Hand-over note: visit to the national health-supply agency

The agency's depots send boxed medical goods to hospitals. Staff lean into storage lanes all day for light cartons. It wants a six-axis industrial robot arm on a pedestal, with a carton tool, to do this work. The framework tender covers 1,000 a year.

What they need:
- The wrist's centre must reach 1.8 m out from the arm's vertical axis, at every height from 0.5 to 2.0 m above the floor.
- Lanes stand all round, so the arm must swing through at least 300°.
- Payload at the flange is 25 kg, tool included, with its centre of mass up to 100 mm ahead of the flange and 100 mm off its axis. Most picks are cartons; the full load is occasional.
- Half a turn, stretched out with full load, in 1.5 s.
- The carton tool takes cartons up to 1 kg by one face, 300 mm inside lanes 150 mm wide.
- No line may hang outside forearm or wrist, where lane dividers would catch it.
- If the control fails at full speed and load, something solid must end the swing. It may need replacing afterwards.
- The foot has 600 x 600 mm of floor, which may be drilled. The floor takes 420 kg, pedestal and tool included.
- Dust and splashes from floor cleaning: IP54.
- Joint positions must survive three months without power.
- Depot fitters must be able to change any motor on site with hand tools.

What it must fit:
- The agency's other tools have ISO 9409-1-80-6-M8 faces.
- The control cabinet is a separate lot, for 400 V servo motors. Its leads end in a size 24 B power plug with 46 contacts and an M23 signal plug with 17.
- Compressed air arrives in a 6 mm hose.

---

**What loads the arm**

The load's centre lies up to √(190² + 100²) = 215 mm from the wrist centre, with the flange 90 mm ahead of it. That is 25 × 9.81 × 0.215 = 53 N m on J5, and 25 N m on J6. Stretched level, I estimate the links at 43, 30, 21 and 6 kg from the lower arm outward:
- J3: (25 × 1.315 + 6 × 1.10 + 21 × 0.70 + 30 × 0.10) × 9.81 = 561 N m. The forearm's offset above J3 raises the worst posture to about 580.
- J2: about 1,430 N m in the same posture.

**1. Shoulder in the middle of the height band**

An arm bolted to the floor, with its shoulder 425 up, would need √(1,725² + 1,575²) = 2,336 mm from shoulder to wrist to reach the top of the band. An 800 pedestal and a 25 plate put the shoulder at 1,250, the middle of the band. Then 1,881 is enough. I give it 840 + √(1,100² + 215²) = 1,961. The forearm is the longer link, because a longer lower arm lifts the elbow whenever it stands upright.

**2. No balancer at the shoulder**

A spring or gas balancer would relieve J2, but J3 is as close to its limit, and a linkage would have to move with the arm. Larger motors and reducers at the shoulder do the work instead.

**3. A wrist open on one side**

A fork on both sides of J5 is stiffer, but needs room on both sides of the hose. A single side beam leaves the middle free: the air hose runs through J4, along the forearm, across J5 in a cloth sleeve and out through the flange's 50 bore. Motors for J5 and J6 at the elbow would keep mass back, but their shafts would fill that passage. They sit in the forearm's box instead.

**4. Reducers and motors**

J2 and J3 have cycloidal reducers whose main bearings also carry the links. J1's is hollow, for the cables. J4 to J6 use hypoid sets: at J4 and J5 the ring gear leaves the centre open, for the lines and for J6's shaft, and ratios of 48 and 24 come in one stage, where plain bevels would need more.

| Axis | Motor, ratio | Holding load, N m | Drive rated / peak, N m |
|---|---|---|---|
| J1 | 2.5 kW, 126 | none | 980 / 2,450 |
| J2 | 2.5 kW, 145 | 1,430 | 1,480 / 3,920 |
| J3 | 1.5 kW, 111 | 580 | 600 / 1,500 |
| J4 | 0.5 kW, 60 | about 62 | 67 / 200 |
| J5 | 0.5 kW, 60 | 56 | 67 / 200 |
| J6 | 0.5 kW, 36 | 25 | 40 / 120 |

J4's and J5's loads include the estimated weight of the off-centre parts that they turn. The motors cover the ratings; J2's gives 12 × 145 = 1,740 N m before losses. J2's case has 24 M8 screws and slips at 24 × 24 kN × 0.15 × 0.108 m = 9,330 N m. J1's bearings are rated for 4,900 N m of tilt, against about 4,400 under J2's peak torque.

J6's pinion sits in the beam, so J5 also turns J6. Both at full speed in adding directions would ask (720 + 420) × 36 / 6 = 6,840 rpm of a 5,100 rpm motor. The controller must hold the sum to 850°/s.

**5. Iron below, aluminium beyond the elbow**

Base and turret are cast iron; their mass loads neither J2 nor J3. The lower arm is ductile iron with a 9 mm wall. Aluminium of the same section would bend more than twice as far, and I estimate 280 MPa at a J1 stop, too much for common grey iron. The castings of elbow, forearm and wrist are A356 aluminium, because each kilogram at the wrist costs J2 9.81 × 1.94 = 19 N m.

**6. A stop that bends**

An overrun at 210°/s brings about 2.05 kJ. A rigid stop would pass that shock into the reducer. A steel post with a 44 x 25 root yields at 25 × 44² / 4 × 345 = 4,170 N m and absorbs the energy in 28° of bending. A fitter then replaces it.

**7. Cables through a turning base**

A loose coil of about 670 mm in the base takes J1's turn. The trunk rises through a steel tube and leaves by a potted feed-through in the turret's closed roof. It climbs the lower arm in a conduit, clamped on both sides of each joint that it passes. Power, brakes and valve use 40 of the 46 contacts. A small board fans the 17 signal contacts out to six encoders and backs them up from four D cells.

**8. A narrow carton tool**

A cranked 20 mm plate carries two 25 mm suction cups, whose lips lie 372 ahead of the flange. The part inside the lane is about 112 wide. At 0.8 bar of vacuum the cups hold 2 × 491 mm² × 0.08 = 78 N.

**How the pieces are made**

- Housings: sand-cast, with about 2° of draft and 3 mm of stock, then milled. A thousand a year repays patterns and drill jigs.
- Reducer and motor seats at J2 and J3: cut from one side, so that they run true to each other.
- Brackets, plates, keepers and shims: laser-cut, folded where needed. Gaskets: die-cut.
- Shafts, hubs and tubes: turned; tight bearing seats and seal tracks are ground.
- Spur gears: hobbed. Hypoid and mitre pairs: bought, lapped together.
- Also bought: motors with brakes and encoders, reducers, bearings, seals, clamps and sockets.

**Order of assembly**

1. Weld and paint the pedestal.
2. Join turret, J1 reducer and base upside down; turn them over and bolt them on. Add the battery cells and their dome.
3. Screw the J2 and J3 reducers to the lower arm; add arm and elbow.
4. Fit the J1 to J3 motors with their gears on.
5. Slide in the forearm with its bearing and spindle; add the J4 drive.
6. Build the wrist with both motors on a bench, set its meshes with shims, and screw it to the forearm.
7. Fit tool, harnesses and covers; seat the feed-through.
8. Wire the connector plate behind the base and close it.
9. Grease, then master: gauge pins at J1 to J3, meeting dots at J4 to J6.

**Check against the brief**

- Reach: met; 1,887 mm at 0.5 and 2.0 m.
- Swing: met; 340°.
- Payload: not shown, as the masses are estimates. J2 and J3 hold about 97 % of their ratings and J4 93 %, so a full load must be accelerated gently. The links' masses and centres have to be worked out from the model before release; if a rating is passed, the links must get lighter or that drive larger. Life under constant full load is to be tested.
- Half turn: the overrun's energy means 2 × 2,050 / 3.67² = 305 kg m², and 2,450 / 305 = 8.0 rad/s², so about 1.3 s; to be tested.
- Carton tool: lane size met; grip on real cartons to be tested. The cups, not the arm, limit the carton's mass.
- Lines: met with J5 straight; how far the cloth sleeve bulges out at J5's ±140° is to be tested. Ahead of the flange, 0.4 m of hose would run free beside the tool, where lane dividers can catch it. Three ties through the slots of the tool's plate hold it there, the first 15 mm past the point where the tool enters a lane. They are left loose enough for the hose to turn in them, so that J6's 270° twists its whole 387 mm; how long it lasts so is to be tested.
- Overrun: met for J1's swing by calculation; to be tested. Missed at J2 and J3: the other axes have no stop of their own, only the controller's limits. These fail with the control, so J2 and J3 need solid stops too; the energy to absorb, the travel lost and the tilt on J1's bearings have to be worked out.
- Foot: met for size, missed for its hold on the floor; 500 x 500, with four 22 mm holes for floor anchors, which are still to be chosen. Without them the stretched arm tips over, so they must be worked out for J2's peak torque and for a stop at J1, J2 or J3. Higher up, the battery dome reaches 304 from the axis, 4 past the 600 square.
- Mass: about 380 kg, to be weighed.
- IP54: to be tested. The forearm's bore is open, so motors and plugs in it are sealed types.
- Three months unpowered: met; 10 Ah at under 1 mA lasts over 10,000 h.
- Motor change: met at J1, J5 and J6, missed at J2, J3 and J4. The brake leaves with the motor, so the arm must be propped first at these three. A forgotten prop would drop it on the fitter, so "PROP THE ARM FIRST" must be stencilled in black paint beside each of these motors, which the model doesn't show yet. The robot must also come with props that hold the arm in whatever pose it stopped; where they bear on each link, their range of height and how they stay put have to be worked out. For J5 and J6 the side cover, plugs, air hose and cloth sleeve are freed first; then the wrist comes off by four screws.
- Plugs and air hose: met. Flange: met. Its pin hole is open, and the 8 mm pin sits in the carton tool's plate: fixed in the flange, it would stand 8 proud and keep off every tool with a pin of its own.

**Not yet in the model below**

- Release waits for the J2 and J3 stops, the props, their stencilled warnings, the anchors, and the links' masses and centres.

design.py (build123d, millimetres) builds the pieces and their assembly, and ends with product, the parts list, where each made piece names the folder of its shop programs. Its other words: bodies: what moves as one, the first standing still; joins: how the copies of a body hold; joints: a tree, each at 0 in the pose drawn; couples: gears, screws, belts and cables; order: each copy with the way it comes from, and how far; show: about six seconds of the product at work; stands: false if it is held, hung or bolted down; mounted: what a wall, door or bench holds; slings: cloth or cord fast to two bodies; yearly: how many are made in a year; spec: the ratings, loads, sizes and flows of such a product; drives: what moves each axis; tools: tool points with their payload; harnesses: wires and cables with their ends, holds and runs, cut to length. Part 1 of 4:

FILE: design.py
"""Six-axis hollow-wrist handling robot, 25 kg payload, on its pedestal and with a carton tool."""

import math
from bisect import bisect
from collections import defaultdict, namedtuple
from contextlib import contextmanager
from functools import cache
from itertools import accumulate

from build123d import *


# ---------------------------------------------------------------- sizes
# Axes. In each link's frame x points forward, y to the left and z up, with the lower arm upright and the forearm level.
SHOULDER_AHEAD, SHOULDER_HIGH = 75, 425
LOWER_ARM, ELBOW_RISE, FOREARM, FLANGE_AHEAD = 840, 215, 1100, 90
POSE = {"J1": -64, "J2": 1, "J3": 53, "J4": 75, "J5": -18, "J6": 0}
TRAVEL = {"J1": (-170, 170), "J2": (-100, 160), "J3": (-220, 90), "J4": (-200, 200), "J5": (-140, 140), "J6": (-270, 270)}
# J3 counts against the lower arm. Where two axes together would bring links or tool against base, dome or pedestal, the controller stops short

DRAFT, STOCK, LEAD, K_FACTOR = 2, 3, 0.5, 0.38  # draft and machining stock of castings; lead-in chamfer; neutral fibre of a bend
SLIP, WIDE_SLIP, TIGHT = 0.04, 0.15, 0.04  # off a spigot that slips in, off one over 150 across, and on one that is pressed
BEARING_GRIP, SHIM, GASKET, GASKET_GAP = 0.01, 0.5, 1, 0.8  # on a ground k5 seat; shims are chosen at assembly; a gasket, free and squeezed
CLAMP_GAP, NIP = 0.2, 0.03  # a flange that clamps a bearing's ring stands this far off its seat; a shimmed pair stands this far proud of its bore
DOWEL, MIDDLE_DOWEL, BIG_DOWEL, DOWEL_GRIP = (4, 14), (8, 16), (10, 30), 0.012  # hardened, m6, across joints that carry torque or place a mesh
DIAMOND = (0.4, 0.7)  # half the diagonals of a diamond pin's head, in diameters; it leaves two lands of a quarter diameter
GAUGE_PIN, ZERO_DOT = 6, 2  # mastering: at zero a gauge pin passes through J1, J2 and J3, and two drilled dots meet at J4, J5 and J6
PITCH = {3: 0.5, 4: 0.7, 5: 0.8, 6: 1, 8: 1.25, 10: 1.5, 12: 1.75, 16: 2}
CLEAR = {3: 3.4, 4: 4.5, 5: 5.5, 6: 6.6, 8: 9, 10: 11, 12: 13.5, 16: 18}
HEAD_SEAT = {4: 8, 5: 10, 6: 11, 8: 15, 10: 17, 12: 22, 16: 34}


def polar(r, angle, about=(0, 0)):
    return about[0] + r * math.cos(math.radians(angle)), about[1] + r * math.sin(math.radians(angle))


def circle_of(count, d, first=0, without=()):
    return [polar(d / 2, first + k * 360 / count) for k in range(count) if k not in without]


def corners(w, h, about=(0, 0)):
    return [(about[0] + i * w / 2, about[1] + j * h / 2) for i, j in ((-1, -1), (1, -1), (1, 1), (-1, 1))]


def oblong(w, h, r=0, about=(0, 0)):
    return [(*p, r) for p in corners(w, h, about)]


def at(plane, x=0, y=0, z=0, turn=0):
    """A plane shifted along its own axes and turned about its normal."""
    return Plane(plane.location * Pos(x, y, z) * Rot(0, 0, turn))


def back(plane, z=0):
    """The plane at z, facing the other way; spots on it are seen mirrored."""
    return Plane(plane.location * Pos(0, 0, z) * Rot(180, 0, 0))


def mirrored(spots):
    return [(p[0], -p[1], *p[2:]) for p in spots]


TOP, SIDE, FRONT = Plane.XY, Plane.XZ, Plane.YZ  # facing up, to the right (-y) and forward

# Servo motors: flange, pilot, bolt circle and screw, lengths of flange, stator and brake, encoder cap, shaft, key, end thread
Servo = namedtuple("Servo", "name size pilot circle screw flange stator brake cap_d cap shaft_d shaft key end socket")
LARGE = Servo("Large", 130, 110, 145, 8, 12, 120, 42, 84, 34, 24, 40, 8, 8, 28)
MEDIUM = Servo("Medium", 100, 95, 115, 8, 12, 140, 38, 76, 32, 19, 40, 6, 6, 21)
SMALL = Servo("Small", 60, 50, 70, 5, 7, 78, 30, 54, 24, 11, 22, 4, 5, 16)
PILOT_HIGH, LONG_PILOT, SHAFT_COLLAR = 3, 7, 4.5  # the large and medium motors have the long pilot, with an O-ring round its root
KEY_PROUD, KEY_GRIP = {3: 1.2, 4: 1.5, 6: 2.5, 8: 3}, 0.02  # DIN 6885, in a P9 seat
END_WASHER = {5: (15, 1.2), 6: (18, 1.6), 8: (30, 2)}


def pinion_long(motor):
    return motor.shaft - SHAFT_COLLAR + 0.5


# Cycloidal reducers of J2 and J3: flange and its thickness, spigot and its play, length, carrier, its bolts, screw and dowels, the case's bolts and dowel,
# the gauge pin's spot, input gear, ratio, the circle of the carrier's grease ways, the wall between reducer and motor
# At 24 kN a screw and a friction of 0.15 the cases slip at 9330 and 4840 N m; a stop brings 7850 and 3000.
# The carriers slip at 4300 and 2200 N m, over the drives' peaks; two diamond pins in each add 5000 and 2600 for a stop.
Reducer = namedtuple("Reducer", "flange_d flange spigot play length carrier bolts screw dowels dowel case_bolts case_dowel gauge input_d ratio ways wall")
REDUCER_2 = Reducer(238, 20, 198, SLIP, 77, 160, circle_of(12, 126, 15), 10, circle_of(2, 126), BIG_DOWEL, circle_of(24, 216, 7.5), (-108, 0), (0, 108), 42, 145, 70, 22)
REDUCER_3 = Reducer(183, 20, 151, 0.06, 68, 130, circle_of(12, 102, 15), 8, circle_of(2, 102), MIDDLE_DOWEL, circle_of(16, 168, 11.25), (-84, 0), (0, -84), 34, 111, 54, 20)  # too wide for a boring head, its seat is finish-milled in the clamping that bores the motor's
CASE_FACE, HUB_FACE, HUB_PILOT = 82, 106, 3  # from the middle plane
CARRIER_GRIP, INPUT_END, SPIGOT_LONG, CASE_WASHER = 20, 76, 16, (16, 8.4, 1.6)
GREASE_WAY, OUTLET_BORE, OUTLET_PITCH = 8, 6, 1  # grease goes in on a reducer's motor side, through it, and out by a taper plug M10 x 1 on its far side
CORD, GROOVE_DEEP, GROOVE_WIDE, GROOVE_AT = 2, 1.6, 2.6, 3  # O-rings
RING_LEAD, RING_LEAD_LONG = 14, 5  # a lead-in that is cut from behind has a stock dovetail cutter's angle, where ISO 3601-2 asks for 15

# Pedestal
PEDESTAL_HIGH = 800
COLUMN, COLUMN_WALL, COLUMN_CORNER, TABLE, TABLE_THICK = 250, 8, 24, 380, 25
FOOT, FOOT_THICK, ANCHORS = 500, 20, corners(420, 420)
GUSSET_THICK, BASE_PLATE, BASE_PLATE_THICK = 10, 356, 25
COLUMN_LONG = PEDESTAL_HIGH - TABLE_THICK - FOOT_THICK

# Base and J1
FOOTPRINT, BASE_BOLTS, BASE_PADS, BASE_PARTING, BASE_FOOT = 343, corners(290, 290), corners(268, 268), 12, 28
BASE_ROOF, BASE_TOP, CARRIER_1, CARRIER_1_BOLTS = 160, 185, 219, circle_of(12, 170, 15)
MODULE_1, PINION_1, WHEEL_1, RATIO_1, MOTOR_1_ANGLE = 2, 28, 96, 36.75, 130
# With 25 kg the arm tilts J1 by 1450 N m at rest, 3000 in a full-speed swing and about 4400 under J2's peak torque; its bearings are rated for 4900.
CASE_1, CASE_1_SPIGOT, CASE_1_BOLTS = 270, 222, circle_of(16, 248, MOTOR_1_ANGLE, (0,))
RACES_1, SLEEVE_1, WAYS_1, OUTLET_1_ANGLE, OUTLET_RING = 200, 120, 142, 210, 10
OUTLET_1, OUTLET_1_SPOT = Plane((*polar(121, OUTLET_1_ANGLE), 175), (0, 0, 1), (*polar(1, OUTLET_1_ANGLE), 0)), polar(WAYS_1 / 2, OUTLET_1_ANGLE)
DECK_UNDER, DECK_TOP, DECK_RIM, RIM_TOP, GEAR_1_AT, GEAR_1_ROOF = 250, 304, 280, 275, 262, 282
TUBE_1, TUBE_1_FLANGE, TUBE_1_TOP, SLEEVE_PILOT, SLEEVE_BOLTS = 80, 100, 294, 92, circle_of(6, 107)
TRUNK_SPOT, GAUGE_1, DRAIN, DRAIN_SPOT = (-14, 8), (-158, 40), 5, (-90, -40)
FEED_D, FEED_BORE, FEED_FOOT, FEED_TOP, FEED_SLOT, FEED_SLOT_AT, FEED_RING_AT = 40, 30, 301, 317, 3, 311.4, 304  # the trunk's potted way through the deck
FEED_KEEPER, FEED_KEEPER_BOLTS, FEED_KEEPER_SEAT = 4, [(-8, 0), (8, 0)], at(Plane((0, 0, DECK_TOP + 6), (1, 0, 0), (0, 5, 200)), -8, 48)
MOTOR_1 = at(TOP, *polar(MODULE_1 * (PINION_1 + WHEEL_1) / 2, MOTOR_1_ANGLE), DECK_TOP, MOTOR_1_ANGLE)
STOP_1, STOP_SEAT, STOP_THICK, STOP_FOOT, STOP_BOLTS = 151, 110, 25, 30, [(0, -41), (0, 41)]  # the dog meets the post's pads at 170.5 degrees
STOP_HIGH, STOP_WIDE, STOP_ROOT, STOP_WAIST, STOP_TIP, STOP_LEDGE = 136, 112, 44, 34, 20, 143
PAD_HIGH, PAD_THICK, DOG_D, DOG_SUNK, DOG_PROUD = 20, 2, 26, 34, 24
FLOOR_THICK, FLOOR_BOLTS = 2, [polar(154, turn + side) for turn in range(0, 360, 90) for side in (-10, 10)]
EARTH_SPOT, CLAMP_HOLES = (-108, -148), corners(160, 322)
BASE_BOX, BASE_BOX_WIDE = 164, 240
SPARE_EARTH = at(Plane((0, -BASE_BOX_WIDE / 2, BASE_PARTING), (1, 0, 0), (0, *polar(1, 180 - DRAFT))), -100, 38)
PANEL_SEAT = Plane((-175, 0, 90), (0, -1, 0), (-1, 0, 0))
PANEL, PANEL_MOUTH = at(PANEL_SEAT, z=GASKET_GAP), oblong(180, 92, 12)  # the connector plate's back
PANEL_SIZE, PANEL_THICK, PANEL_BOLTS = (212, 124), 5, [*corners(196, 108), (0, 54), (0, -54)]
POWER_SPOT, SIGNAL_SPOT, AIR_SPOT, BOARD_SPOT = (-20, 25), (74, 26), (72, -28), (14, -23)
POWER_HOLES, POWER_CUTOUT, SIGNAL_HOLES = (130, 32), (112, 35), (22.6, 22.6)  # bulkhead housing of size 24 B; M23 flange 28
POWER_BOLTS, SIGNAL_BOLTS, BOARD_BOLTS = corners(*POWER_HOLES, POWER_SPOT), corners(*SIGNAL_HOLES, SIGNAL_SPOT), corners(72, 32)
POWER_PINS, POWER_EARTH = sorted((7.5 * (k - (count - 1) / 2), y) for y, count in ((-9, 12), (-3, 11), (3, 11), (9, 12)) for k in range(count)), (-49, 0)
ENCODER_PINS = {joint: ["+5V", "0V", f"{joint}_DA", f"{joint}_DB", "+6V", "0V", "SCREEN"] for joint in POSE}  # three twisted pairs and the drain wire
ENCODER_HEADERS = {"J1": ("J1", "J2", "J3"), "J4": ("J4", "J5", "J6")}  # the axes on each of the board's two headers
LINK_PINS = ["+5V", "0V", "+5V", "0V", *(f"{joint}_{line}" for joint in POSE for line in ("DA", "DB")), "SCREEN"]
BOARD_SIZE, BOARD_THICK, STANDOFF, STANDOFF_D = (80, 40), 1.6, 12, 4.2
DOME_SEAT, DOME_NECK, NECK_BOLTS = at(SIDE, 0, 100, 160), 58, circle_of(4, 70, 45)
DOME_D, DOME_HIGH, DOME_RISE, DOME_PLATE, DOME_LUG, DOME_BOLTS = 240, 78, 63, 6, 23.8, circle_of(6, 212, 30)
DOME_CROWN, DOME_SCREWS, DOME_SCREWS_AT = 64, [polar(46, turn) for turn in (60, 90, 120)], 72  # they blank the holes for a rating plate
HOLDER_SPOT, HOLDER_BOLTS, LEAD_HOLE = (0, 8), [(-80, 0), (80, 0)], 24
CELL_D, CELL_LONG, CELL_RISE, CELL_ROW = 34.2, 61.5, 20, (-54, -18, 18, 54)  # IEC 60086 LR20, at its largest

# Turret, lower arm and elbow
J2_PLANE = at(SIDE, SHOULDER_AHEAD, SHOULDER_HIGH)
DECK = [(131, 0, 20), (128, 130, 115), (-20, 134, 30), (-78, 192, 22), (-178, 108, 22), (-207, 0, 30), (-198, -44, 20), (-128, -62, 20), (-84, -128, 125), (128, -128, 126)]
BELLY = [(251, 50, 126, -62, 62, 3, 0), (275, 44, 163, -74, 72, 3, 0), (305, 40, 184, -78, 62, 3, 0), (345, 42, 195, -79, 26, 3, 0), (390, 50, 193, -79, 8, 3, 0), (440, 60, 176, -76, 2, 3, 0)]
ARM_PARTING, ARM_WALL = -136, 9
ARM_INNER, ARM_RELIEF = -111, {520: 3, 680: 3}  # at these heights the inner face stands back, where the elbow's barrel sweeps past it
ARM = [(s, rear, front, outer, ARM_INNER - ARM_RELIEF.get(s, 0), (4, 2.6), ARM_PARTING) for s, rear, front, outer in (
    (-102, -102, 102, -178), (48, -92, 86, -182), (110, -82, 57, -186), (190, -90, 40, -190), (340, -113, 15, -190),
    (520, -114, 13, -188), (680, -96, 36, -182), (780, -86, 72, -174), (926, -86, 86, -168))]
ARM_ENDS = dict(start=(102, "z"), end=(86, "z"))
ARM_CORE_HOLE, ARM_PLUG, HUB_PLUGS, HUB_PLUG_DEEP = (-52, 430), 52, (90, 72), 20
HUB_OUTLETS, HUB_OUTLET_AT = [(100, 210), (84, 150)], HUB_FACE + 9  # each hub's grease outlet: radius and angle of its lug
HUB_PAD, HUB_PAD_FACE = [(-22, -46, 6), (-38, -88, 6), (38, -88, 6), (22, -46, 6)], 180
TURRET_PLUGS = at(TOP, 22, 88, DECK_TOP), back(at(SIDE, 35, 264), -132)  # vent and filler
ARM_CLAMPS = [at(SIDE, -92, 215, 176, 14), at(SIDE, -96, 690, 172, 174)]  # y points to the conduit between them
ARM_CLAMP_SEAT = (66, 36, 7)  # length, width and corner radius; the core leaves a whole wall round and under it
ARM_SPARES = [at(SIDE, -72, 150, 176, 8), at(SIDE, -78, 755, 168, -6)]  # pads for a second clamp
ARM_SPINE = [(s, (rear + front) / 2 - 35, (rear + front) / 2 + 35, outer - 2.5, outer + 22, 2, outer + 12) for s, rear, front, outer, *_ in ((-36, -96, 94, -178), *ARM[1:-1], (822, -86, 78, -172))]
ARM_DIMPLE = at(SIDE, 8, LOWER_ARM + 18, 163)
UPRIGHT = Plane((0, 0, 0), (0, 0, 1), (0, 1, 0))  # rows run up, and the pattern is drawn sideways
NECK = [(-66, -10, 58, -60, 30, 4, 0), (-20, 0, 128, -70, 44, 4, 0), (40, 20, 190, -72, 52, 4, 0), (75, 72, 218, -72, 54, 4, 0), (108, 122, 240, -70, 54, 4, 0), (145, 133, 254, -64, 52, 4, 0), (185, 136, 256, -56, 46, 4, 0)]
SHELF, SHELF_BOLTS = at(TOP, -5, -10, 95), corners(83, 30, (0, -16))
CROWN, CROWN_BOLTS = at(TOP, 163, 0, ELBOW_RISE + 118.5), corners(45, 50)
ELBOW_PAD, PAD_BOLTS = at(SIDE, 150, 66, 76, 45), [(-12.5, 0), (12.5, 0)]
BARREL_HOLES = [Plane((158, *polar(108, turn, (0, ELBOW_RISE))), (1, 0, 0), (0, *polar(1, turn))) for turn in (165, 180, 195)]
ELBOW_PLUG, ELBOW_CLIP, THROAT_CLIP = at(SIDE, 104, 36, 78), back(at(SIDE, 140, 52, turn=45), -56), at(FRONT, 0, 70, 226, 90)

# J4: the barrel's rear and front faces, the ring gear's back, and the crossed-roller bearing (bore, outside, width)
J4_PLANE, BARREL_REAR, BARREL_FRONT, GEAR_4_AT = at(FRONT, 0, ELBOW_RISE), 127, 266, 219
BEARING_4, OUTER_4_BOLTS, INNER_4_BOLTS, SUNK_4 = (80, 165, 22), circle_of(10, 148), circle_of(10, 97, 18), 5.4
BORE_4, TAIL_4, SPINDLE_D, SPINDLE_SEAT, BARREL_MOUTH, REGISTER_4 = 57, 65, 115, 250, 184, 4
THROAT_D, THROAT_LONG, THROAT_BORE, THROAT_COLLAR = 64, 32, 51, 70
REGISTER_PLAY = 0.08  # the register is too wide for a boring head, and is milled; it centres J4 within 0.04
REAR_BOLTS, REAR_COVER, REAR_PLUG = circle_of(8, 198, -17, (0,)), 5, (0, -70)
END_ROOM_4 = 1  # from the spindle to the fixed bracket behind it, and to the bush's collar before it
SPINDLE_REAR, SPINDLE_FRONT = BARREL_REAR - REAR_COVER + END_ROOM_4, BARREL_FRONT + 6

# Hypoid drives of J4, J5 and J6
# A set: ratio, offset, the ring's teeth from and to, its pitch plane over its back, the pinion's teeth from and to (from the ring's axis), teeth of the spur wheel on its tail
Hypoid = namedtuple("Hypoid", "ratio offset inner outer pitch_high head wheel")
LARGE_SET, SMALL_SET = Hypoid(48, 31, 98, 120, 6, (38, 57), 30), Hypoid(24, 24, 56, 78, 9, (12, 37), 36)
HEAD_PITCH_D, SHANK_D, WHEEL_BORE, MODULE_W, PINION_W = 14, 20, 12, 1, 24
RING_PILOT, RING_WEB, RING_CIRCLE = 80, 3, 89
RING_BOLTS, RING_DOWELS = circle_of(10, RING_CIRCLE, 0, (0, 5)), circle_of(2, RING_CIRCLE)
KEEPER, CASE_THICK, WHEEL_LONG, WHEEL_HUB, WHEEL_KEY = 2, 30, 19, 9, 10
# Each pinion has a matched pair of 40 degree bearings: back to back close behind the head at J4; face to face at J5 and J6, where a needle bearing takes the side load.
PAIR_4, PAIR_W, NEEDLE, NEEDLE_AT = (15, 42, 13), (12, 37, 12), (SHANK_D, 26, 16), 70
SEAT_4, SEAT_W = ((mouth - 2 * pair[2], mouth) for pair, mouth in ((PAIR_4, 92), (PAIR_W, 118)))  # from the ring gear's axis


def mounting_distance(gears):
    """From the ring's back to the pinion's axis, at which their pitch surfaces meet."""
    return gears.pitch_high + HEAD_PITCH_D / 2


def spur_centres(gears):
    return MODULE_W * (PINION_W + gears.wheel) / 2


SLANT_4, CARTRIDGE_FLANGE, CARTRIDGE_NOSE = 30, 5, 50
DRIVE_4 = Plane((GEAR_4_AT - mounting_distance(LARGE_SET), *polar(LARGE_SET.offset, 90 - SLANT_4, (0, ELBOW_RISE))), (-1, 0, 0), (0, *polar(1, -SLANT_4)))
MOTOR_4, CASE_4_SPOT, CASE_4_LONG, CASE_4_WIDE = (spur_centres(LARGE_SET), 0), (17, 0), 102, 86
CASE_4, CASE_4_BOLTS, CASE_4_DOWELS = oblong(CASE_4_LONG, CASE_4_WIDE, 12, CASE_4_SPOT), corners(62, 70, (11, 0)), [(11, -36), (11, 36)]
HOOD_HIGH, HOOD_WALL, HOOD_HOLE, HOOD_BOLTS = 117, 5, 60, [(-21, -22), (-21, 22)]
HOOD_WIDE, HOOD_DRAFT = 82, 1.5
HOOD_MOUNT = at(Plane((MOTOR_4[0], -HOOD_WIDE / 2, -2), (1, 0, 0), (0, *polar(1, 180 - HOOD_DRAFT))), 0, 48)

# Forearm and wrist
TUBE_D, TUBE_WALL, FOREARM_ROOT = 112, 7, BARREL_FRONT + BEARING_4[2]
FOREARM_END = FOREARM - SEAT_W[1] - KEEPER - CASE_THICK
ALONG = Plane((0, 0, 0), (1, 0, 0), (0, 1, 0))  # rows run forward: x, from and to in height, from and to across
BOX_HALF, BOX_DIMPLE = 70, (848, -78)
BOX = [(660, -50, 50, -50, 50, (2, 2), 0), (690, -59, 59, -80, 57, (2.2, 3), -6), (712, -68, 68, -108, 59, (2.6, 8), -14), (760, -71, 71, -109, 59, (2.8, 10), -20), (965, -71, 71, -109, 58, (2.8, 10), -20)]
BOX_PLAN = [(650, -54), (704, -54, 6), (706, -107.5), (FOREARM_END - 6, -107.5), (FOREARM_END - 6, -20), (872, -6, 16), (850, 70), (650, 70)]
COLLAR = [(x, -124, -17, -72, 72, 8, 0) for x in (FOREARM_END - 30, FOREARM_END + 15)]
COLLAR_BACK, FOREARM_CLIP = FOREARM_END - 17, at(SIDE, 742, 0, -30, 90)
COVER_CROWN = [(-102, -46, 46, 2, 17, 3.5, 2), (-60, -46, 46, 2, 17, 3.5, 2), (40, -44, 44, 2, 17, 3.5, 2), (102, -44, 44, 2, 17, 3.5, 2)]
WINDOW_RIM, WINDOW_MOUTH = oblong(212, 118, 16), oblong(172, 84, 14)
WINDOW, WINDOW_BOLTS = at(SIDE, 812, 0, 104), [(x, y) for x in (-86, 0, 86) for y in (-50, 50)]
WRIST_PLANE = back(FRONT)  # along the pinions, back from the wrist centre
WRIST_SECTION = oblong(104, 2 * BOX_HALF, 18, (-71, 0))
BEAM_INNER, BEAM_OUTER, BEAM_PARTING, BEAM_D, GEAR_ROOM, GEAR_5_AT, GEAR_6_AT = 62, 114, 88, 164, 146, 80, 82
BEAM_NECK = [(x, -half, half, outer, inner, n, -BEAM_PARTING) for x, half, outer, inner, n in (
    (-124, 70, -123, -19, 8), (-108, 69, -123, -21, 7), (-92, 64, -122, -50, 6), (-68, 61, -120, -61, 5), (-30, 66, -112, -64, 4))]
WRIST_SETS = LARGE_SET, SMALL_SET
PINION_SPOTS = [(-ring_at - mounting_distance(gears), side * gears.offset) for gears, ring_at, side in zip(WRIST_SETS, (GEAR_5_AT, GEAR_6_AT), (1, -1))]
MOTOR_ANGLES = (0, -14)
MOTOR_SPOTS = [polar(spur_centres(gears), angle, spot) for gears, angle, spot in zip(WRIST_SETS, MOTOR_ANGLES, PINION_SPOTS)]
OUTER_BOLTS, INNER_BOLTS, WRIST_DOWELS = [(-112, 50), (-112, -50)], [(-28, 52), (-28, -52)], [(-28, 39), (-28, -39)]
CASE_W_BOLTS, CONDUIT_WAY = [(-113, 0), (-32, 24), (-32, -24)], 50
BEARING_5, BEARING_5_AT, HUB_CIRCLE, CLAMP_5_BOLTS, COVER_5_BOLTS = (110, 126, 8), 69, 102, circle_of(8, 135), circle_of(8, 155)
HUB_BOLTS, HUB_DOWELS, HUB_SEAT = circle_of(10, HUB_CIRCLE, 18), circle_of(2, HUB_CIRCLE, 72), GEAR_5_AT - 3
SHAFT_BEARING, SHAFT_BEARINGS_AT, NECK_5, MITRE_ROOM = (20, 42, 12), (54, 69.5), 115, 93
SHAFT_LAND, LAND_BORE = (SHAFT_BEARINGS_AT[0] + SHAFT_BEARING[2], SHAFT_BEARINGS_AT[1]), 36  # between the two bearings
MITRE_MODULE, MITRE_TEETH, MITRE_BACKLASH, CLAMP_5, SHAFT_NUT, KEY_LONG = 2, 44, 0.02, 5, 96, 10  # a shim behind each mitre sets that backlash, which leaves 2 to 4 minutes of arc at the flange
SHAFT_HEAD, SHAFT_THREAD, SQUARE_GRIP, SHAFT_SQUARES = 28, 15, 0.02, [(22, 38, 48), (16.5, GEAR_6_AT, 93.5)]  # across the flats, from, to
COVER_5_HIGH, COVER_5_PLUGS = 6, [(0, -26), (0, 26)]
BEARING_6, BEARING_6_AT, HOUSING_FACE, RING_6, RETAINER_BOLTS = (70, 100, 13), 52, 67, 120, circle_of(8, 110, 22.5)
MITRE_CIRCLE, MITRE_BACK, MITRE_FLOOR, REAR_SEAL_6 = 62, BEARING_6_AT - SHIM, 34.5, 63
MITRE_BOLTS, MITRE_DOWELS = circle_of(6, MITRE_CIRCLE), [(0, MITRE_CIRCLE / 2)]
TRACK_6, RETAINER_FACE, HOUSING_REAR, GLAND_D = 92, 77, 17, 50
FLANGE_D, BORE_6, TAIL_6, TOOL_BOLTS, TOOL_DOWEL = 100, 50, 55, circle_of(6, 80, 30), [polar(40, 180)]  # ISO 9409-1-80-6-M8

# Tool: outline of the cranked arm across the flange (x) and along its axis (y)
TOOL_PLATE, TOOL_GRIP, TOOL_WIDE, TOOL_ARM_BOLTS, TOOL_ARM_DOWELS = 10, 5.5, 20, [(26, 0), (42, 0)], [(34, -5.5), (34, 5.5)]
TOOL_ARM = [(20, TOOL_PLATE), (50, TOOL_PLATE), (102, 50, 16), (34, 200, 60), (35, 330), (-14, 330), (-12, 192, 40), (52, 62, 12), (20, 36, 8)]
TOOL_SLOTS = [((72, 66), (56, 102)), ((32, 152), (16, 186)), ((11, 232), (11, 296))]
TOOL_TIES = [(47, 14, 177), (38, 14, 265), (27, 14, 326)]  # the hose's centre, in the flange's frame, over the web between each slot and the plate's edge
TOOL_HEAD, HEAD_THICK, HEAD_BOLTS, CUP_SPOTS = at(TOP, 6, 0, 330), 20, [(-10, 0), (10, 0)], [(26, 0), (53, 0)]
HEAD_PORT, HEAD_PLUG = back(at(TOP, *CUP_SPOTS[1])), at(FRONT, 0, 9, 66)

# Harness clamps: bore, height of the bore over the foot, ears
CLAMP_BORES, CLAMP_RISE, CLAMP_EAR = {"Conduit clamp": 31, "Trunk clamp": 26, "Loop clamp": 20, "Branch clamp": 13}, 19, 7
HOSE_D, HOSE_RISE, BRANCH_RISE = 6, 9, 26  # a branch clamp holds the tool's hose and the wrist's leads apart
CLAMP_HOLDS = {"Branch clamp": {"": (0, BRANCH_RISE), " hose": (0, HOSE_RISE)}, "Conduit clamp": {"": (-6, CLAMP_RISE), " conduit": (8, CLAMP_RISE)}}  # clamps with two holds: along the bore, and over the foot
WRIST_SLEEVE, SLEEVE_CLOTH, SLEEVE_BOW, WAY_START, GLAND_COLLAR = 42, 1, 5, 846, HOUSING_REAR - 1.6
FINGERS, FINGER_WIDE, FINGER_THICK, FINGER_GAP, FINGER_BARB = 4, 6, 0.8, 1, 0.5  # the gland's snap fingers
CLAMP_BOLTS, WIDE_CLAMP_BOLTS = [(-21, 0), (21, 0)], [(-23, 0), (23, 0)]
DECK_SLOPE = Plane((0, 0, DECK_TOP + 6), (1, 0, 0), (0, -5, 200))
BRACKET_SEAT, GUARD_SEAT, DECK_BOLTS = at(DECK_SLOPE, -58, -98, 0, -90), at(DECK_SLOPE, -94, -26, 0, -72), [(0, -16), (0, 16)]
Bracket = namedtuple("Bracket", "thick bend seat")


def bracket_with(thick, bend, y, high, turn, outside):
    """An angle of sheet, and the clamp's seat on the outside or inside of its leg."""
    face = at(FRONT, y, high, bend + thick, turn)
    return Bracket(thick, bend, at(face, z=thick) if outside else back(face))


BASE_BRACKET, BASE_BRACKET_SPOT = bracket_with(3, 18, 0, 120, -35, False), (-57, -13)
CABLE_GUARD, SHOULDER_BRACKET = bracket_with(4, 19, 0, 84, 90, False), bracket_with(6, 92, 152, 56, -28, True)
GUARD_EARTH = at(FRONT, -20, 52, CABLE_GUARD.bend + 2 * CABLE_GUARD.thick)
TIE_SPOT, TIE_ANGLE, TAIL_TIE = (58, 68), 60, (-5, -66)
CLINCH_HOLE, J4_BRACKET, J4_BRACKET_AT = 8.7, bracket_with(3, 33, 0, 48, 0, True), 62
VALVE_BRACKET, VALVE_WALL, VALVE_FLOOR, VALVE_SPOT, VALVE_BOLTS = 4, 143, 120, (96, 0), [(-24, 0), (24, 0)]
VALVE_PORTS = back(at(FRONT, 0, 14), -38), back(at(SIDE, 8, 14), -20)  # to the tool, and from the supply
# Power plugs, and the contacts of U, V, W, earth, brake + and brake - in each. The earth contact leads, and is bonded to the shell; on the M23 it has the third place.
M23_POWER, M17_POWER, M12_POWER = "M23 6 power 630 V", "M17 7 power 630 V", "M12 power 6 M-coded 630 V"
POWER_CONTACTS = {M23_POWER: (1, 2, 6, "PE", 4, 5), M17_POWER: (1, 2, 3, "PE", 4, 5), M12_POWER: (1, 2, 3, "PE", 4, 5)}
PAIR_D, PAIR_PITCH = 21, 23
PLUG_PAIRS = {"J5 inline": (M17_POWER, PAIR_PITCH), "J6 inline": (M17_POWER, 0), "wrist signals": ("M17 17", -PAIR_PITCH)}  # tied to the valve bracket's floor: kind, place along it


# ---------------------------------------------------------------- sculpted bodies
def cross_section(x, y0, y1, z0, z1, n, mid, slope, side):
    """The outline across X at x: y0 to y1 wide at height mid, z0 to z1 high. n: 2 an ellipse, 3 full, 6 nearly square; (above, below) if they differ. Both halves lean in from mid by slope, the draft."""
    y, half, edges = (y0 + y1) / 2, (y1 - y0) / 2, []
    for high, power in zip((z1 - mid, z0 - mid), n if isinstance(n, tuple) else (n, n)):
        if abs(high) < 1e-6:
            edges.append(Edge.make_line((x, y1, mid), (x, y0, mid)))
            continue
        lean = min(slope * abs(high), 0.6 * half)
        turns = [k * math.pi / 400 for k in range(401)]
        rise = [abs(math.sin(t)) ** (2 / power) if 0 < k < 400 else 0 for k, t in enumerate(turns)]
        fine = [Vector(x, y + (half - lean * r) * math.copysign(abs(math.cos(t)) ** (2 / power), math.cos(t)), mid + high * r) for t, r in zip(turns, rise)]
        run = [0, *accumulate((b - a).length for a, b in zip(fine, fine[1:]))]
        spots = [(bisect(run, s := run[-1] * k / 12) - 1, s) for k in range(1, 12)]
        points = [fine[0], *(fine[i] + (fine[i + 1] - fine[i]) * ((s - run[i]) / (run[i + 1] - run[i])) for i, s in spots), fine[-1]]
        ways = [Vector(0, -lean, way * high).normalized() * (run[-1] / 12) for way in (1, -1)]
        edges.append(Edge.make_spline(points, ways, parameters=list(range(13)), scale=False))
    return Wire([edges[side < 0], Edge.make_line((x, y0, mid), (x, y1, mid))] if side else edges)


def rounded(s, depth, how):
    """Rows that close the end s over depth: a "dome", a barrel about "y" or "z" (which narrows at its tip, for draft), or "flat" with an edge of that radius."""
    x, y0, y1, z0, z1, n, mid = s
    y, out = (y0 + y1) / 2, []
    for f in (0.12, 0.2, 0.3, 0.4, 0.5, 0.6, 0.7, 0.8, 0.87, 0.93, 0.97, 0.99, 1):
        fy, fz = {"dome": (f, f), "y": (1, f), "z": (f, 1 - (1 - f) ** 4 * 1.3), "flat": (1, 1)}[how]
        edge = abs(depth) * (1 - f) * (how == "flat")
        out.append((x + depth * (1 - math.sqrt(1 - f * f)), y + (y0 - y) * fy + edge, y + (y1 - y) * fy - edge, mid + (z0 - mid) * fz + edge, mid + (z1 - mid) * fz - edge, n, mid))
    return out


def even(rows):
    """Rows at even steps, on curves that pass through the given ones and never overshoot them: a loft through uneven sections bulges."""
    flat = [(*r[:5], *(r[5] if isinstance(r[5], tuple) else (r[5], r[5])), r[6]) for r in rows]
    steps = [math.hypot(b[0] - a[0], max(abs(v - u) for u, v in zip(a[1:5], b[1:5]))) for a, b in zip(flat, flat[1:])]
    rates = [[(v - u) / h for u, v in zip(a, b)] for a, b, h in zip(flat, flat[1:], steps)]
    slopes = [rates[0], *([2 * p * q / (p + q) if p * q > 0 else 0 for p, q in zip(a, b)] for a, b in zip(rates, rates[1:])), rates[-1]]
    out, count = [], min(max(round(sum(steps) / 15), 20), 40)
    for i in range(count):
        s, k = i * sum(steps) / (count - 1), 0
        while k < len(steps) - 1 and s > steps[k]:
            s, k = s - steps[k], k + 1
        t, h = s / steps[k], steps[k]
        r = [(1 + 2 * t) * (1 - t) ** 2 * a + t * (1 - t) ** 2 * h * p + t * t * (3 - 2 * t) * b + t * t * (t - 1) * h * q for a, b, p, q in zip(flat[k], flat[k + 1], slopes[k], slopes[k + 1])]
        out.append((*r[:5], (r[5], r[6]), r[7]))
    return out


def laid(rows, wall, start, end, past):
    rows = [(*r[:5], r[5] if len(r) > 5 else 2.5, r[6] if len(r) > 6 else (r[3] + r[4]) / 2) for r in rows]
    if wall:
        slope = lambda k, i: (rows[min(k + 1, len(rows) - 1)][i] - rows[max(k - 1, 0)][i]) / (rows[min(k + 1, len(rows) - 1)][0] - rows[max(k - 1, 0)][0])
        rows = [(r[0], *(r[i] + wall * math.hypot(1, slope(k, i)) * (1 if i % 2 else -1) for i in range(1, 5)), *r[5:]) for k, r in enumerate(rows)]
    for way, how in ((1, start), (-1, end)):
        first, rest = (rows[0], rows[1:]) if way > 0 else (rows[-1], rows[-2::-1])
        first = (first[0] + way * (wall if how else -past * bool(wall)), *first[1:])
        rows = ((rounded(first, way * max(how[0] - wall, 1), how[1]) if how else [first]) + rest)[::way]
    return even(rows)


def body(rows, wall=0.0, start=None, end=None, side=0, past=1.0, draft=1.5, at=Plane.XY):
    """A smooth solid along X through rows (x, y0, y1, z0, z1, n, mid); n and mid may be left off; mid = z0 (a flat bottom) is for solid bodies with square or dome ends only.
    start, end: (depth, "dome", "y", "z" or "flat") closes that end inside the first or last x, round or with an edge radius, and the next row lies further in than depth; None cuts it square and leaves it open.
    With wall: the room inside, which runs past an open end. side: 1 or -1 gives only what lies above or below mid; a room then reaches 1 past it, so that a half shell is the one less the other. at: where X, Y and Z lie."""
    rows = [(*r[:6], r[6] - side * bool(wall)) for r in laid(rows, wall, start, end, past)]
    near = [(rows[max(k - 1, 0)], rows[min(k + 1, len(rows) - 1)]) for k in range(len(rows))]
    steep = [min(math.hypot(1, max(abs(b[1] - a[1]), abs(b[2] - a[2])) / (b[0] - a[0])), 4) for a, b in near]
    return Solid.make_loft([at * cross_section(*r, math.tan(math.radians(draft)) * s, side) for r, s in zip(rows, steep)])


# ---------------------------------------------------------------- sketches and features
FEATURES = []  # the feature tree: what the machines cut, in the order in which it is modelled


def feature(kind, **sizes):
    FEATURES.append({"kind": kind, **sizes})


def sketch(shape, holes=()):
    """A face from a diameter, or from corners (x, y) and rounded corners (x, y, r). holes: (diameter or corners, spots)."""
    if isinstance(shape, (int, float)):
        rim = Wire.make_circle(shape / 2)
    else:
        if sum(a[0] * b[1] - a[1] * b[0] for a, b in zip(shape, shape[1:] + shape[:1])) < 0:
            shape = shape[::-1]
        points, bends, edges = [Vector(*p[:2]) for p in shape], [], []
        for k, p in enumerate(points):
            u, v = (points[k - 1] - p).normalized(), (points[(k + 1) % len(points)] - p).normalized()
            r, half = sum(shape[k][2:]), math.radians(u.get_angle(v)) / 2
            bends.append([p + u * (r / math.tan(half)), p + (u + v).normalized() * (r / math.sin(half) - r), p + v * (r / math.tan(half))] if r else [p])
        for bend, following in zip(bends, bends[1:] + bends[:1]):
            if len(bend) == 3:
                edges.append(Edge.make_three_point_arc(*bend))
            if (following[0] - bend[-1]).length > 1e-6:
                edges.append(Edge.make_line(bend[-1], following[0]))
        rim = Wire(edges)
    return Face(rim, [Pos(*spot) * sketch(hole).outer_wire() for hole, spots in holes for spot in spots])


def slot(a, b, w):
    """Corners of a slot with round ends about a and b."""
    way = math.degrees(math.atan2(b[1] - a[1], b[0] - a[0]))
    return [(*polar(w / math.sqrt(2), way + turn, end), w / 2) for end, turn in ((b, -45), (b, 45), (a, 135), (a, 225))]


def spun(plane, profile):
    """A solid of revolution about the plane's normal; the profile's corners are (r, z) or (r, z, radius)."""
    return plane.location * Solid.revolve(Plane.XZ * sketch(profile), 360, Axis.Z)


def ring(plane, outer, inner, low, high):
    return spun(plane, [(inner / 2, low), (outer / 2, low), (outer / 2, high), (inner / 2, high)])


def slab(plane, shape, low, high):
    return Solid.extrude(at(plane, z=low) * sketch(shape), plane.z_dir * (high - low))


def boss(plane, shape, high, edge=0, draft=DRAFT):
    """A cast boss that stands on the plane and narrows by the draft, with its top edge rounded."""
    if isinstance(shape, (int, float)):
        return spun(plane, [(0, 0), (shape / 2, 0), (shape / 2 - high * math.tan(math.radians(draft)), high, edge), (0, high)])
    solid = Solid.extrude_taper(sketch(shape), (0, 0, high), draft)
    return plane.location * (solid.fillet(edge, solid.edges().group_by(Axis.Z)[-1]) if edge else solid)


def parted(plane, shape, above, below, edge=0):
    """A cast block that narrows both ways from the parting plane."""
    under = shape if isinstance(shape, (int, float)) else mirrored(shape)
    return boss(plane, shape, above, edge).fuse(boss(back(plane), under, below, edge))


def lying(plane, profile, pull=(0, 0, 1)):
    """A round core or barrel whose axis lies in the parting: its ends lean both ways from there, so that it draws."""
    (r0, z0, *edge0), (r1, z1, *edge1) = profile[0], profile[-1]
    z0, z1, big = z0 - r0 * math.tan(math.radians(DRAFT)), z1 + r1 * math.tan(math.radians(DRAFT)), max(p[0] for p in profile) + 5
    barrel = spun(plane, [(0, z0 - LEAD), (r0, z0 - LEAD, *edge0), *profile[1:-1], (r1, z1 + LEAD, *edge1), (0, z1 + LEAD)])
    return (barrel & parted(Plane(plane.origin, plane.z_dir, pull), oblong(z1 - z0, 2 * big + 10, 0, ((z0 + z1) / 2, 0)), big, big)).solid()


def turned(outside, inside=(), start=0, edge=LEAD):
    """Revolves steps (diameter, up to z) from start, outside and in the bore, and chamfers their edges."""
    def run(steps):
        return [p for (d, z), low in zip(steps, [start, *(z for _, z in steps)]) for p in ((d / 2, low), (d / 2, z))]

    points, profile = [Vector(*p) for p in run(outside) + run(inside or [(0, outside[-1][1])])[::-1]], []
    for k, p in enumerate(points):
        u, v = p - points[k - 1], points[(k + 1) % len(points)] - p
        broken = edge and p.X and u.cross(v).Z > 0 and min(u.length, v.length) > 2 * edge
        profile += [p - u.normalized() * edge, p + v.normalized() * edge] if broken else [p]
    profile = [(round(p.X, 4), round(p.Y, 4)) for p in profile]
    revolve(Plane.XZ * sketch(profile), Axis.Z)
    feature("turn", profile=profile)


def round_shoulder(piece, d, z, radius):
    fillet([edge for edge in piece.edges().filter_by(GeomType.CIRCLE) if math.isclose(edge.arc_center.Z, z) and math.isclose(2 * edge.radius, d)], radius)


def cut(*solids):
    add(list(solids), mode=Mode.SUBTRACT, clean=False)


def faced(plane, shape, stock=2 * STOCK, hollow=0):
    """Mills the stock off a face, within the shape; hollow is the diameter that is open already."""
    cut(slab(plane, shape, 0, stock))
    feature("face", plane=plane, shape=shape, low=0, high=stock, hollow=hollow)


def pocket(plane, shape, depth):
    cut(slab(plane, shape, -depth, 0))
    feature("pocket", plane=plane, shape=shape, low=-depth, high=0, hollow=0)


def bored(plane, *steps, hollow=0, room=999):
    """Seats (diameter, depth from the face), each with a lead-in if the shoulder before it leaves room for the cutter."""
    for (d, depth), (wider, mouth) in zip(steps, [(room, 0), *steps]):
        cutter = next((c for c in (16, 10, 6) if c <= wider - d and mouth < 5 * c), 0)
        lead = [(d / 2 + LEAD, -mouth), (d / 2, -mouth - LEAD)] if cutter else [(d / 2, -mouth)]
        cut(spun(plane, [(0, -mouth), *lead, (d / 2, -depth), (0, -depth)]))
        feature("bore", plane=plane, shape=d, low=-depth, high=-mouth, hollow=hollow, chamfer=cutter)


def far_lead_in(plane, d):
    """Widens a bore beyond the plane, for an O-ring that comes in from the far end."""
    mouth = d / 2 + RING_LEAD_LONG * math.tan(math.radians(RING_LEAD))
    cut(spun(plane, [(0, 0), (d / 2, 0), (mouth, -RING_LEAD_LONG), (0, -RING_LEAD_LONG)]))
    feature("undercut", plane=plane, shape=2 * mouth, low=-RING_LEAD_LONG, angle=RING_LEAD)


def broken_edges(plate, thick, openings=0):
    """Chamfers a plate's outline on both faces, and as many of its openings as a hand meets, the smallest first."""
    faces, edges = plate.faces().sort_by(Axis.Z), []
    for face, plane in ((faces[-1], at(TOP, z=thick)), (faces[0], back(TOP))):
        wires = [face.outer_wire(), *face.inner_wires().sort_by(SortBy.LENGTH)[:openings]]
        edges += [edge for wire in wires for edge in wire.edges()]
        feature("edge", plane=plane, wires=wires, size=LEAD)
    chamfer(edges, LEAD)


def spigot(plane, d, high, around):
    """Leaves a spigot with a lead-in standing on the plane, and clears the face round it."""
    cut(spun(plane, [(d / 2, 0), (around / 2, 0), (around / 2, high), (d / 2 - LEAD, high), (d / 2, high - LEAD)]))
    feature("spigot", plane=plane, shape=around, low=0, high=high, hollow=d, chamfer=16)


def holes(plane, spots, profile):
    cut(*(spun(at(plane, *spot), profile) for spot in spots))


def drilled(plane, spots, d, depth, kind="drill"):
    holes(plane, spots, [(0, 0), (d / 2, 0), (d / 2, -depth), (0, -depth - 0.18 * d)])
    feature(kind, plane=plane, spots=spots, d=d, depth=depth)


def reamed(plane, spots, d, depth):
    drilled(plane, spots, d, depth, "ream")


def dowel_holes(plane, spots, dowel):
    """For half the dowel's length, with room under its end."""
    reamed(plane, spots, dowel[0], dowel[1] / 2 + 1)


def gauge_hole(plane, spot, through):
    """Reamed at the mouth that faces the other link, and drilled clear from behind."""
    reamed(plane, [spot], GAUGE_PIN, 21)
    drilled(back(plane, -through), mirrored([spot]), CLEAR[8], through - 18)


def zero_dot(plane, spot=(0, 0), depth=0.5):
    drilled(plane, [spot], ZERO_DOT, depth, "dot")


def spotfaced(plane, spots, d, high):
    holes(plane, spots, [(0, 0), (d / 2, 0), (d / 2, high), (0, high)])
    feature("counterbore", plane=at(plane, z=high), spots=spots, d=d, depth=high)


def bolt_holes(plane, spots, m, depth, sunk=0):
    """Clearance holes for screws whose heads bear on the plane, under counterbores sunk deep."""
    if sunk:
        spotfaced(plane, spots, HEAD_SEAT[m], sunk)
    drilled(plane, spots, CLEAR[m], depth + 0.5)


def tapped(plane, spots, m, depth, fine=None):
    pitch = fine or PITCH[m]
    core, deep = round(m - pitch, 1), depth + 2 * pitch
    holes(plane, spots, [(0, 0), (m / 2, 0), (m / 2, -depth), (core / 2, -depth), (core / 2, -deep), (0, -deep - 0.18 * core)])
    feature("tap", plane=plane, spots=spots, d=core, depth=deep, m=m, thread=depth, fine=fine)


def plug_seat(plane, spots, depth):
    spotfaced(plane, spots, 20, 8)
    tapped(plane, spots, 10, depth)


def grease_outlet(plane, long):
    """A drilled way, whose mouth in the cast face is tapped for a taper plug."""
    drilled(at(plane, z=1), [(0, 0)], OUTLET_BORE, long + 1)
    tapped(at(plane, z=1), [(0, 0)], 10, 11, OUTLET_PITCH)


def half_tooth(module, count, r, backlash):
    """Half the angle that an involute tooth of 20 degrees spans at radius r."""
    pitch, pressure = module * count / 2, math.radians(20)
    roll = math.acos(min(pitch * math.cos(pressure) / r, 1))
    return math.degrees((math.pi * module / 2 - backlash) / (2 * pitch) + math.tan(pressure) - pressure - math.tan(roll) + roll)


def hobbed(module, count, low, high):
    """Cuts spur teeth into the blank, with a tooth on +x."""
    root, tip, backlash, edges = module * (count / 2 - 1.25), module * (count / 2 + 1.05), 0.05 * module, []
    flank = [(r, half_tooth(module, count, r, backlash)) for r in (root + (tip - root) * k / 5 for k in range(6))]
    for k in range(count):
        up, down = ([polar(r, k * 360 / count + side * a) for r, a in flank] for side in (-1, 1))
        edges += [Edge.make_spline([Vector(p) for p in up]), Edge.make_line(up[-1], down[-1]), Edge.make_spline([Vector(p) for p in down[::-1]]),
                  Edge.make_line(down[0], polar(root, (k + 1) * 360 / count - flank[0][1]))]
    extrude(Pos(0, 0, low) * Face(Wire.make_circle(tip + module), [Wire(edges)]), high - low, mode=Mode.SUBTRACT)
    feature("hob", module=module, teeth=count, low=low, high=high, backlash=backlash)


def keyway(d, w, low, high):
    reach = d / 2 + KEY_PROUD[w] + 0.2
    cut(slab(TOP, oblong(reach, w, 0, (reach / 2, 0)), low, high))
    feature("broach", w=w, reach=reach, low=low, high=high)


def squared(plane, flats, long):
    """A square on a shaft's end, from the plane down."""
    extrude(plane * sketch(3 * flats, [(oblong(flats, flats), [(0, 0)])]), long, dir=-plane.z_dir, mode=Mode.SUBTRACT)
    feature("contour", plane=plane, shape=oblong(flats, flats, 1), low=-long, flats=flats)


def bend_radius(thick):
    return thick if thick < 6 else 10


def folded(flat, thick, bends=()):
    """Sheet from its flat pattern; bends are (x where the bend begins, angle upward)."""
    def strip(x0, x1):
        return flat & sketch([(x0, -999), (x1, -999), (x1, 999), (x0, 999)])

    place, done, lines, r = Location(), -999, [], bend_radius(thick)
    for x, angle in bends:
        allowance, pivot = math.radians(angle) * (r + K_FACTOR * thick), Pos(x, 0, r + thick)
        zone = strip(x, x + allowance).bounding_box()
        across = at(FRONT, zone.center().Y, thick / 2, x) * sketch(oblong(zone.size.Y, thick))
        add([place * Solid.extrude(face, (0, 0, thick)) for face in strip(done, x).faces()])
        add(place * Solid.revolve(across, abs(angle), Axis(pivot.position, (0, -angle, 0))))
        place, done = place * pivot * Rot(0, -angle, 0) * pivot.inverse() * Pos(-allowance, 0, 0), x + allowance
        lines.append((x + allowance / 2, zone.min.Y, zone.max.Y, angle))
    add([place * Solid.extrude(face, (0, 0, thick)) for face in strip(done, 999).faces()])
    feature("sheet", flat=flat, thick=thick, bends=lines)


def up_leg(bend, thick, high):
    """The flat's x of a place that stands high over the underside, on a leg folded up square at bend."""
    return bend + math.pi / 2 * (bend_radius(thick) + K_FACTOR * thick) + high - bend_radius(thick) - thick


# ---------------------------------------------------------------- castings: each as poured (skin and cores), then machined
# Inside corners that are not blended stay sharp
def poured(skin, cores):
    add(skin.cut(*cores) if cores else skin, clean=False)


def blended(skin, shape, r):
    """Adds the shape to the skin, and rounds the inside corner where the two meet."""
    add(shape, clean=False)
    solid, normals = skin.part.solid(), defaultdict(list)
    for face in solid.faces():
        for edge in face.edges():
            if edge.length > 0.01 and shape.distance_to(edge @ 0.5) < 1e-3:
                normals[edge].append(face.normal_at(edge @ 0.5))
    seam = [edge for edge, n in normals.items() if n[0].get_angle(n[-1]) > 12 and solid.is_inside(edge @ 0.5 + (n[0] - n[-1]).normalized() * 0.3)]
    add(solid.fillet(r, seam), mode=Mode.REPLACE, clean=False)

@cache
def cast_base():
    parting = at(TOP, z=BASE_PARTING)
    with BuildPart() as skin:
        add(boss(parting, oblong(FOOTPRINT, FOOTPRINT, 22), BASE_FOOT + 2 - BASE_PARTING, 4))
        add([boss(back(at(parting, *spot)), oblong(72, 72, 18), BASE_PARTING + STOCK) for spot in BASE_PADS])
        blended(skin, spun(TOP, [(0, 20), (156, 20), (124, 135, 60), (121, BASE_TOP + 4 + STOCK, 3), (0, BASE_TOP + 4 + STOCK)]), 8)
        add(boss(parting, oblong(150, BASE_BOX_WIDE, 14, (-107, 0)), BASE_BOX - BASE_PARTING, 6))
        blended(skin, boss(parting, oblong(124, 100, 18, (0, -118)), 146, 8), 2)
        notch = boss(back(at(TOP, STOP_1), STOP_LEDGE + 1), oblong(90, STOP_WIDE - 2 * STOCK, 8), STOP_LEDGE + 1 - STOP_SEAT - STOCK, 3)
        add(boss(parting, oblong(84, 150, 14, (129, 0)), STOP_LEDGE - BASE_PARTING, 3).cut(notch))
        rib = boss(parting, oblong(90, 26, 8, (140, 0)), 150) & slab(SIDE, [(90, 0), (196, 0), (118, 158), (90, 158)], -20, 20)
        add([Rot(0, 0, turn) * rib for turn in (45, -45, 75, 105)])
    bell = spun(TOP, [(0, -30), (138, -30), (141, BASE_PARTING), (140, 26), (110, 130, 30), (108, BASE_ROOF - 2, 10), (TUBE_1 / 2 - 4, BASE_ROOF - 2), (TUBE_1 / 2 - 6, 215), (0, 215)])
    mouth = slab(PANEL_SEAT, PANEL_MOUTH, -110, 14)
    return skin.part, [bell.fuse(mouth, parted(parting, oblong(44, 196, 8, (-198, 0)), 140, 8).cut(skin.part))]


def make_base():
    with BuildPart() as base:
        poured(*cast_base())
        faced(back(TOP), oblong(370, 370, 12))
        drilled(at(TOP, z=BASE_FOOT + 2), CLAMP_HOLES, 9, BASE_FOOT - BASE_PARTING + 4, "clamping")
        bolt_holes(back(TOP, BASE_ROOF), CARRIER_1_BOLTS, 12, BASE_TOP - BASE_ROOF, 4)
        rim = at(TOP, z=BASE_TOP + 4)
        faced(rim, 260)
        bored(rim, (CARRIER_1, 4), (TUBE_1_FLANGE, 9), (TUBE_1 - 4, 34), hollow=TUBE_1 - 14)
        drilled(at(TOP, z=BASE_TOP), [OUTLET_1_SPOT], GREASE_WAY, BASE_TOP - OUTLET_1.origin.Z + 4)
        grease_outlet(OUTLET_1, 50)
        bolt_holes(at(TOP, z=BASE_FOOT), BASE_BOLTS, 16, BASE_FOOT, 4)
        faced(at(TOP, STOP_1, 0, STOP_SEAT), oblong(54, STOP_WIDE + 1, 10.5, (4, 0)), STOP_LEDGE + 1 - STOP_SEAT)
        tapped(at(TOP, STOP_1, 0, STOP_SEAT), STOP_BOLTS, 16, 33)
        dowel_holes(at(TOP, z=STOP_SEAT), [(STOP_1, 0)], BIG_DOWEL)
        reamed(at(TOP, z=BASE_BOX), [GAUGE_1], GAUGE_PIN, 12)
        tapped(SPARE_EARTH, [(0, 0)], 6, 12)
        spotfaced(at(TOP, z=BASE_FOOT), [EARTH_SPOT], 30, 6)
        tapped(at(TOP, z=BASE_FOOT), [EARTH_SPOT], 6, 11)
        tapped(back(TOP, BASE_PARTING), FLOOR_BOLTS, 5, 9.5)
        faced(PANEL_SEAT, oblong(250, 132, 12), 10)
        tapped(PANEL_SEAT, PANEL_BOLTS, 5, 11.5)
        faced(DOME_SEAT, 104, 10)
        drilled(DOME_SEAT, [(0, 0)], LEAD_HOLE, 50)
        tapped(DOME_SEAT, NECK_BOLTS, 6, 14)
    return base.part


def pilot_hole(reducer, motor, behind):
    """The profile of the cast hole through the wall behind a reducer; it is narrowest at the parting."""
    r = motor.pilot / 2 - STOCK
    return [(0, -behind), (r - 0.8 + behind / 30, -behind), (r - 0.8, 0), (r, reducer.wall)]


@cache
def cast_turret():
    with BuildPart() as skin:
        drafted = slab(FRONT, [(0, DECK_UNDER - 5.5), (200, DECK_UNDER - 1.5), (200, DECK_TOP + 1), (0, DECK_TOP + 6, 300), (-200, DECK_TOP + 1), (-200, DECK_UNDER - 1.5)], -220, 220)
        deck = (slab(TOP, DECK, 230, 330) & drafted).solid()
        add(deck.fillet(6, [e for e in deck.edges() if e.center().Z > DECK_TOP and e.length < 300]))
        add(lying(TOP, [(DECK_RIM / 2, 230), (DECK_RIM / 2, RIM_TOP)], SIDE.z_dir) & drafted)
        add(spun(J2_PLANE, [(0, -STOCK), (119.8, -STOCK, 2), (120, 0), (117, CASE_FACE + STOCK, 2), (0, CASE_FACE + STOCK)]))
        add(body(BELLY, at=UPRIGHT), clean=False)
        add(boss(at(J2_PLANE, 0, -114), oblong(96, 26, 6), 80, 2), clean=False)
        add(boss(at(J2_PLANE, *polar(121, -35), turn=-35), oblong(30, 40, 8), 80, 3), clean=False)
        cut(spun(J2_PLANE, [*pilot_hole(REDUCER_2, LARGE, 26), (92, REDUCER_2.wall, 8), (95, CASE_FACE + STOCK), (125, CASE_FACE + STOCK), (127, 140), (0, 140)]))
    sump = slab(SIDE, [(56, 260), (86, 260), (86, 284, 4), (150, 284, 10), (172, 330, 8), (156, 336, 6), (120, 306, 20), (56, 302, 8)], -24, 52)  # holds grease, and thins the belly
    return skin.part, [lying(TOP, [(CASE_1_SPIGOT / 2 - 4, 205), (CASE_1_SPIGOT / 2 - 4, GEAR_1_ROOF - 7)], SIDE.z_dir).fuse(sump)]


def grease_ports(motor):
    """Beside a motor's flange: the vent above it, and the filler on its open side."""
    r = motor.size / 2 + 12
    return [(0, -r), (r if motor is LARGE else -r, 0)]


def reducer_seat(plane, reducer, motor):
    """The seat of a cycloidal reducer's case, and behind it that of its motor. Both are cut from the reducer's side, so that they run true to each other."""
    mouth, rear = at(plane, z=CASE_FACE), back(plane)
    faced(mouth, reducer.flange_d + 9, hollow=reducer.spigot - 12)
    bored(mouth, (reducer.spigot, SPIGOT_LONG + 2), (reducer.spigot - 1, reducer.length - HUB_FACE + CASE_FACE + 2), hollow=reducer.spigot - 16)
    bored(at(plane, z=reducer.wall), (motor.pilot, reducer.wall + STOCK + 1), hollow=motor.pilot - 10)
    dowel_holes(mouth, [reducer.case_dowel], MIDDLE_DOWEL)
    faced(rear, oblong(motor.size + 8, motor.size + 8, 12), 24 if motor is LARGE else 6)
    bored(rear, (motor.pilot + 2 * GROOVE_WIDE, GROOVE_DEEP), hollow=motor.pilot - 10)
    tapped(rear, circle_of(4, motor.circle, 45), motor.screw, 15)
    spotfaced(rear, reducer.case_bolts, *((HEAD_SEAT[8], 70) if reducer is REDUCER_2 else (CASE_WASHER[0] + 1, 6)))
    bolt_holes(rear, reducer.case_bolts, 8, CASE_FACE)
    plug_seat(rear, grease_ports(motor), 26)
    gauge_hole(mouth, reducer.gauge, CASE_FACE + STOCK)


def make_turret():
    with BuildPart() as turret:
        poured(*cast_turret())
        under = back(TOP, DECK_UNDER)
        faced(under, oblong(370, 350, 12, (-38, -30)), 8)
        bored(under, (CASE_1_SPIGOT, GEAR_1_ROOF - DECK_UNDER), (TUBE_1 + 15, GEAR_1_ROOF - DECK_UNDER + 8), (TUBE_1 + 2, TUBE_1_TOP + 3 - DECK_UNDER))
        bored(back(at(TOP, *TRUNK_SPOT), TUBE_1_TOP + 3), (FEED_D, 14), room=FEED_D)
        far_lead_in(back(at(TOP, *TRUNK_SPOT), FEED_RING_AT + CORD), FEED_D)
        tapped(FEED_KEEPER_SEAT, FEED_KEEPER_BOLTS, 5, 10)
        tapped(under, mirrored(CASE_1_BOLTS), 10, 20)
        bored(at(under, -STOP_1), (DOG_D, DOG_SUNK))
        tapped(at(under, z=-DOG_SUNK), [(-STOP_1, 0)], 8, 14)
        gauge_hole(under, *mirrored([GAUGE_1]), DECK_SLOPE.origin.Z - DECK_UNDER)
        faced(MOTOR_1, oblong(LARGE.size + 6, LARGE.size + 6, 12), 7)
        bored(MOTOR_1, (LARGE.pilot + 2 * GROOVE_WIDE, GROOVE_DEEP), (LARGE.pilot, LONG_PILOT + 1), (66, 49))
        tapped(MOTOR_1, circle_of(4, LARGE.circle, 45), LARGE.screw, 15)
        for seat in (BRACKET_SEAT, GUARD_SEAT):
            tapped(seat, DECK_BOLTS, 6, 12)
        for seat, wall in zip(TURRET_PLUGS, (26, 33)):
            plug_seat(seat, [(0, 0)], wall)
        reducer_seat(J2_PLANE, REDUCER_2, LARGE)
    return turret.part


@cache
def cast_lower_arm():
    parting = at(SIDE, z=-ARM_PARTING)
    inward = -ARM_PARTING - HUB_FACE + HUB_PILOT + STOCK
    long, wide, corner = ARM_CLAMP_SEAT
    with BuildPart() as skin:
        add(body(ARM, at=UPRIGHT, **ARM_ENDS))
        add([boss(back(at(parting, *spot)), d, inward, 2) for spot, d in (((0, 0), 180), ((0, LOWER_ARM), 148), (ARM_CORE_HOLE, 72))], clean=False)
        add(body(ARM_SPINE, at=UPRIGHT, start=(35, "dome"), end=(35, "dome")), clean=False)
        add(boss(at(parting, z=10), HUB_PAD, HUB_PAD_FACE + ARM_PARTING - 10, 3), clean=False)
        add([boss(back(at(parting, *polar(r - 15, turn, (0, s)), turn=turn)), oblong(30, 24, 5), 31, 2) for s, (r, turn) in zip((0, LOWER_ARM), HUB_OUTLETS)], clean=False)
        cut(spun(ARM_DIMPLE, [(0, 0), (24, 0, 6), (38, 14), (0, 14)]))
        for seats, pad, stock in ((ARM_CLAMPS, oblong(62, 32, 10), STOCK), (ARM_SPARES, oblong(44, 28, 10), 0)):
            for seat in seats:
                high = ARM_PARTING - seat.origin.Y
                blended(skin, parted(at(seat, z=-high), pad, high + stock, 8, 2), 4)
    room = body(ARM, ARM_WALL, at=UPRIGHT, **ARM_ENDS)
    pads = [slab(at(SIDE, 0, s), d, 90, HUB_FACE + 26) for s, d in ((0, 156), (LOWER_ARM, 128))]
    pads += [slab(at(SIDE, *polar(r - 15, turn, (0, s)), turn=turn), oblong(34, 22), 90, HUB_OUTLET_AT + 11) for s, (r, turn) in zip((0, LOWER_ARM), HUB_OUTLETS)]
    ears = [slab(seat, oblong(62, 26, 10), -20, 30) for seat in ARM_CLAMPS]
    backing = [slab(seat, oblong(long + 2 * ARM_WALL, wide + 2 * ARM_WALL, 2 * corner), -ARM_WALL, 30) for seat in ARM_CLAMPS]
    prints = [boss(back(at(parting, *spot, 6)), d, 75) for spot, d in (((0, 0), 84), ((0, LOWER_ARM), 66), (ARM_CORE_HOLE, 48))]
    return skin.part, [room.cut(*pads, *ears, *backing, slab(ARM_DIMPLE, 70, 1 - ARM_WALL, 10)).fuse(*prints)]


def hub_outlet(s, r, turn):
    lug = at(SIDE, *polar(r - 1, turn, (0, s)), HUB_OUTLET_AT, turn)
    return Plane(lug.origin, lug.z_dir, lug.x_dir)
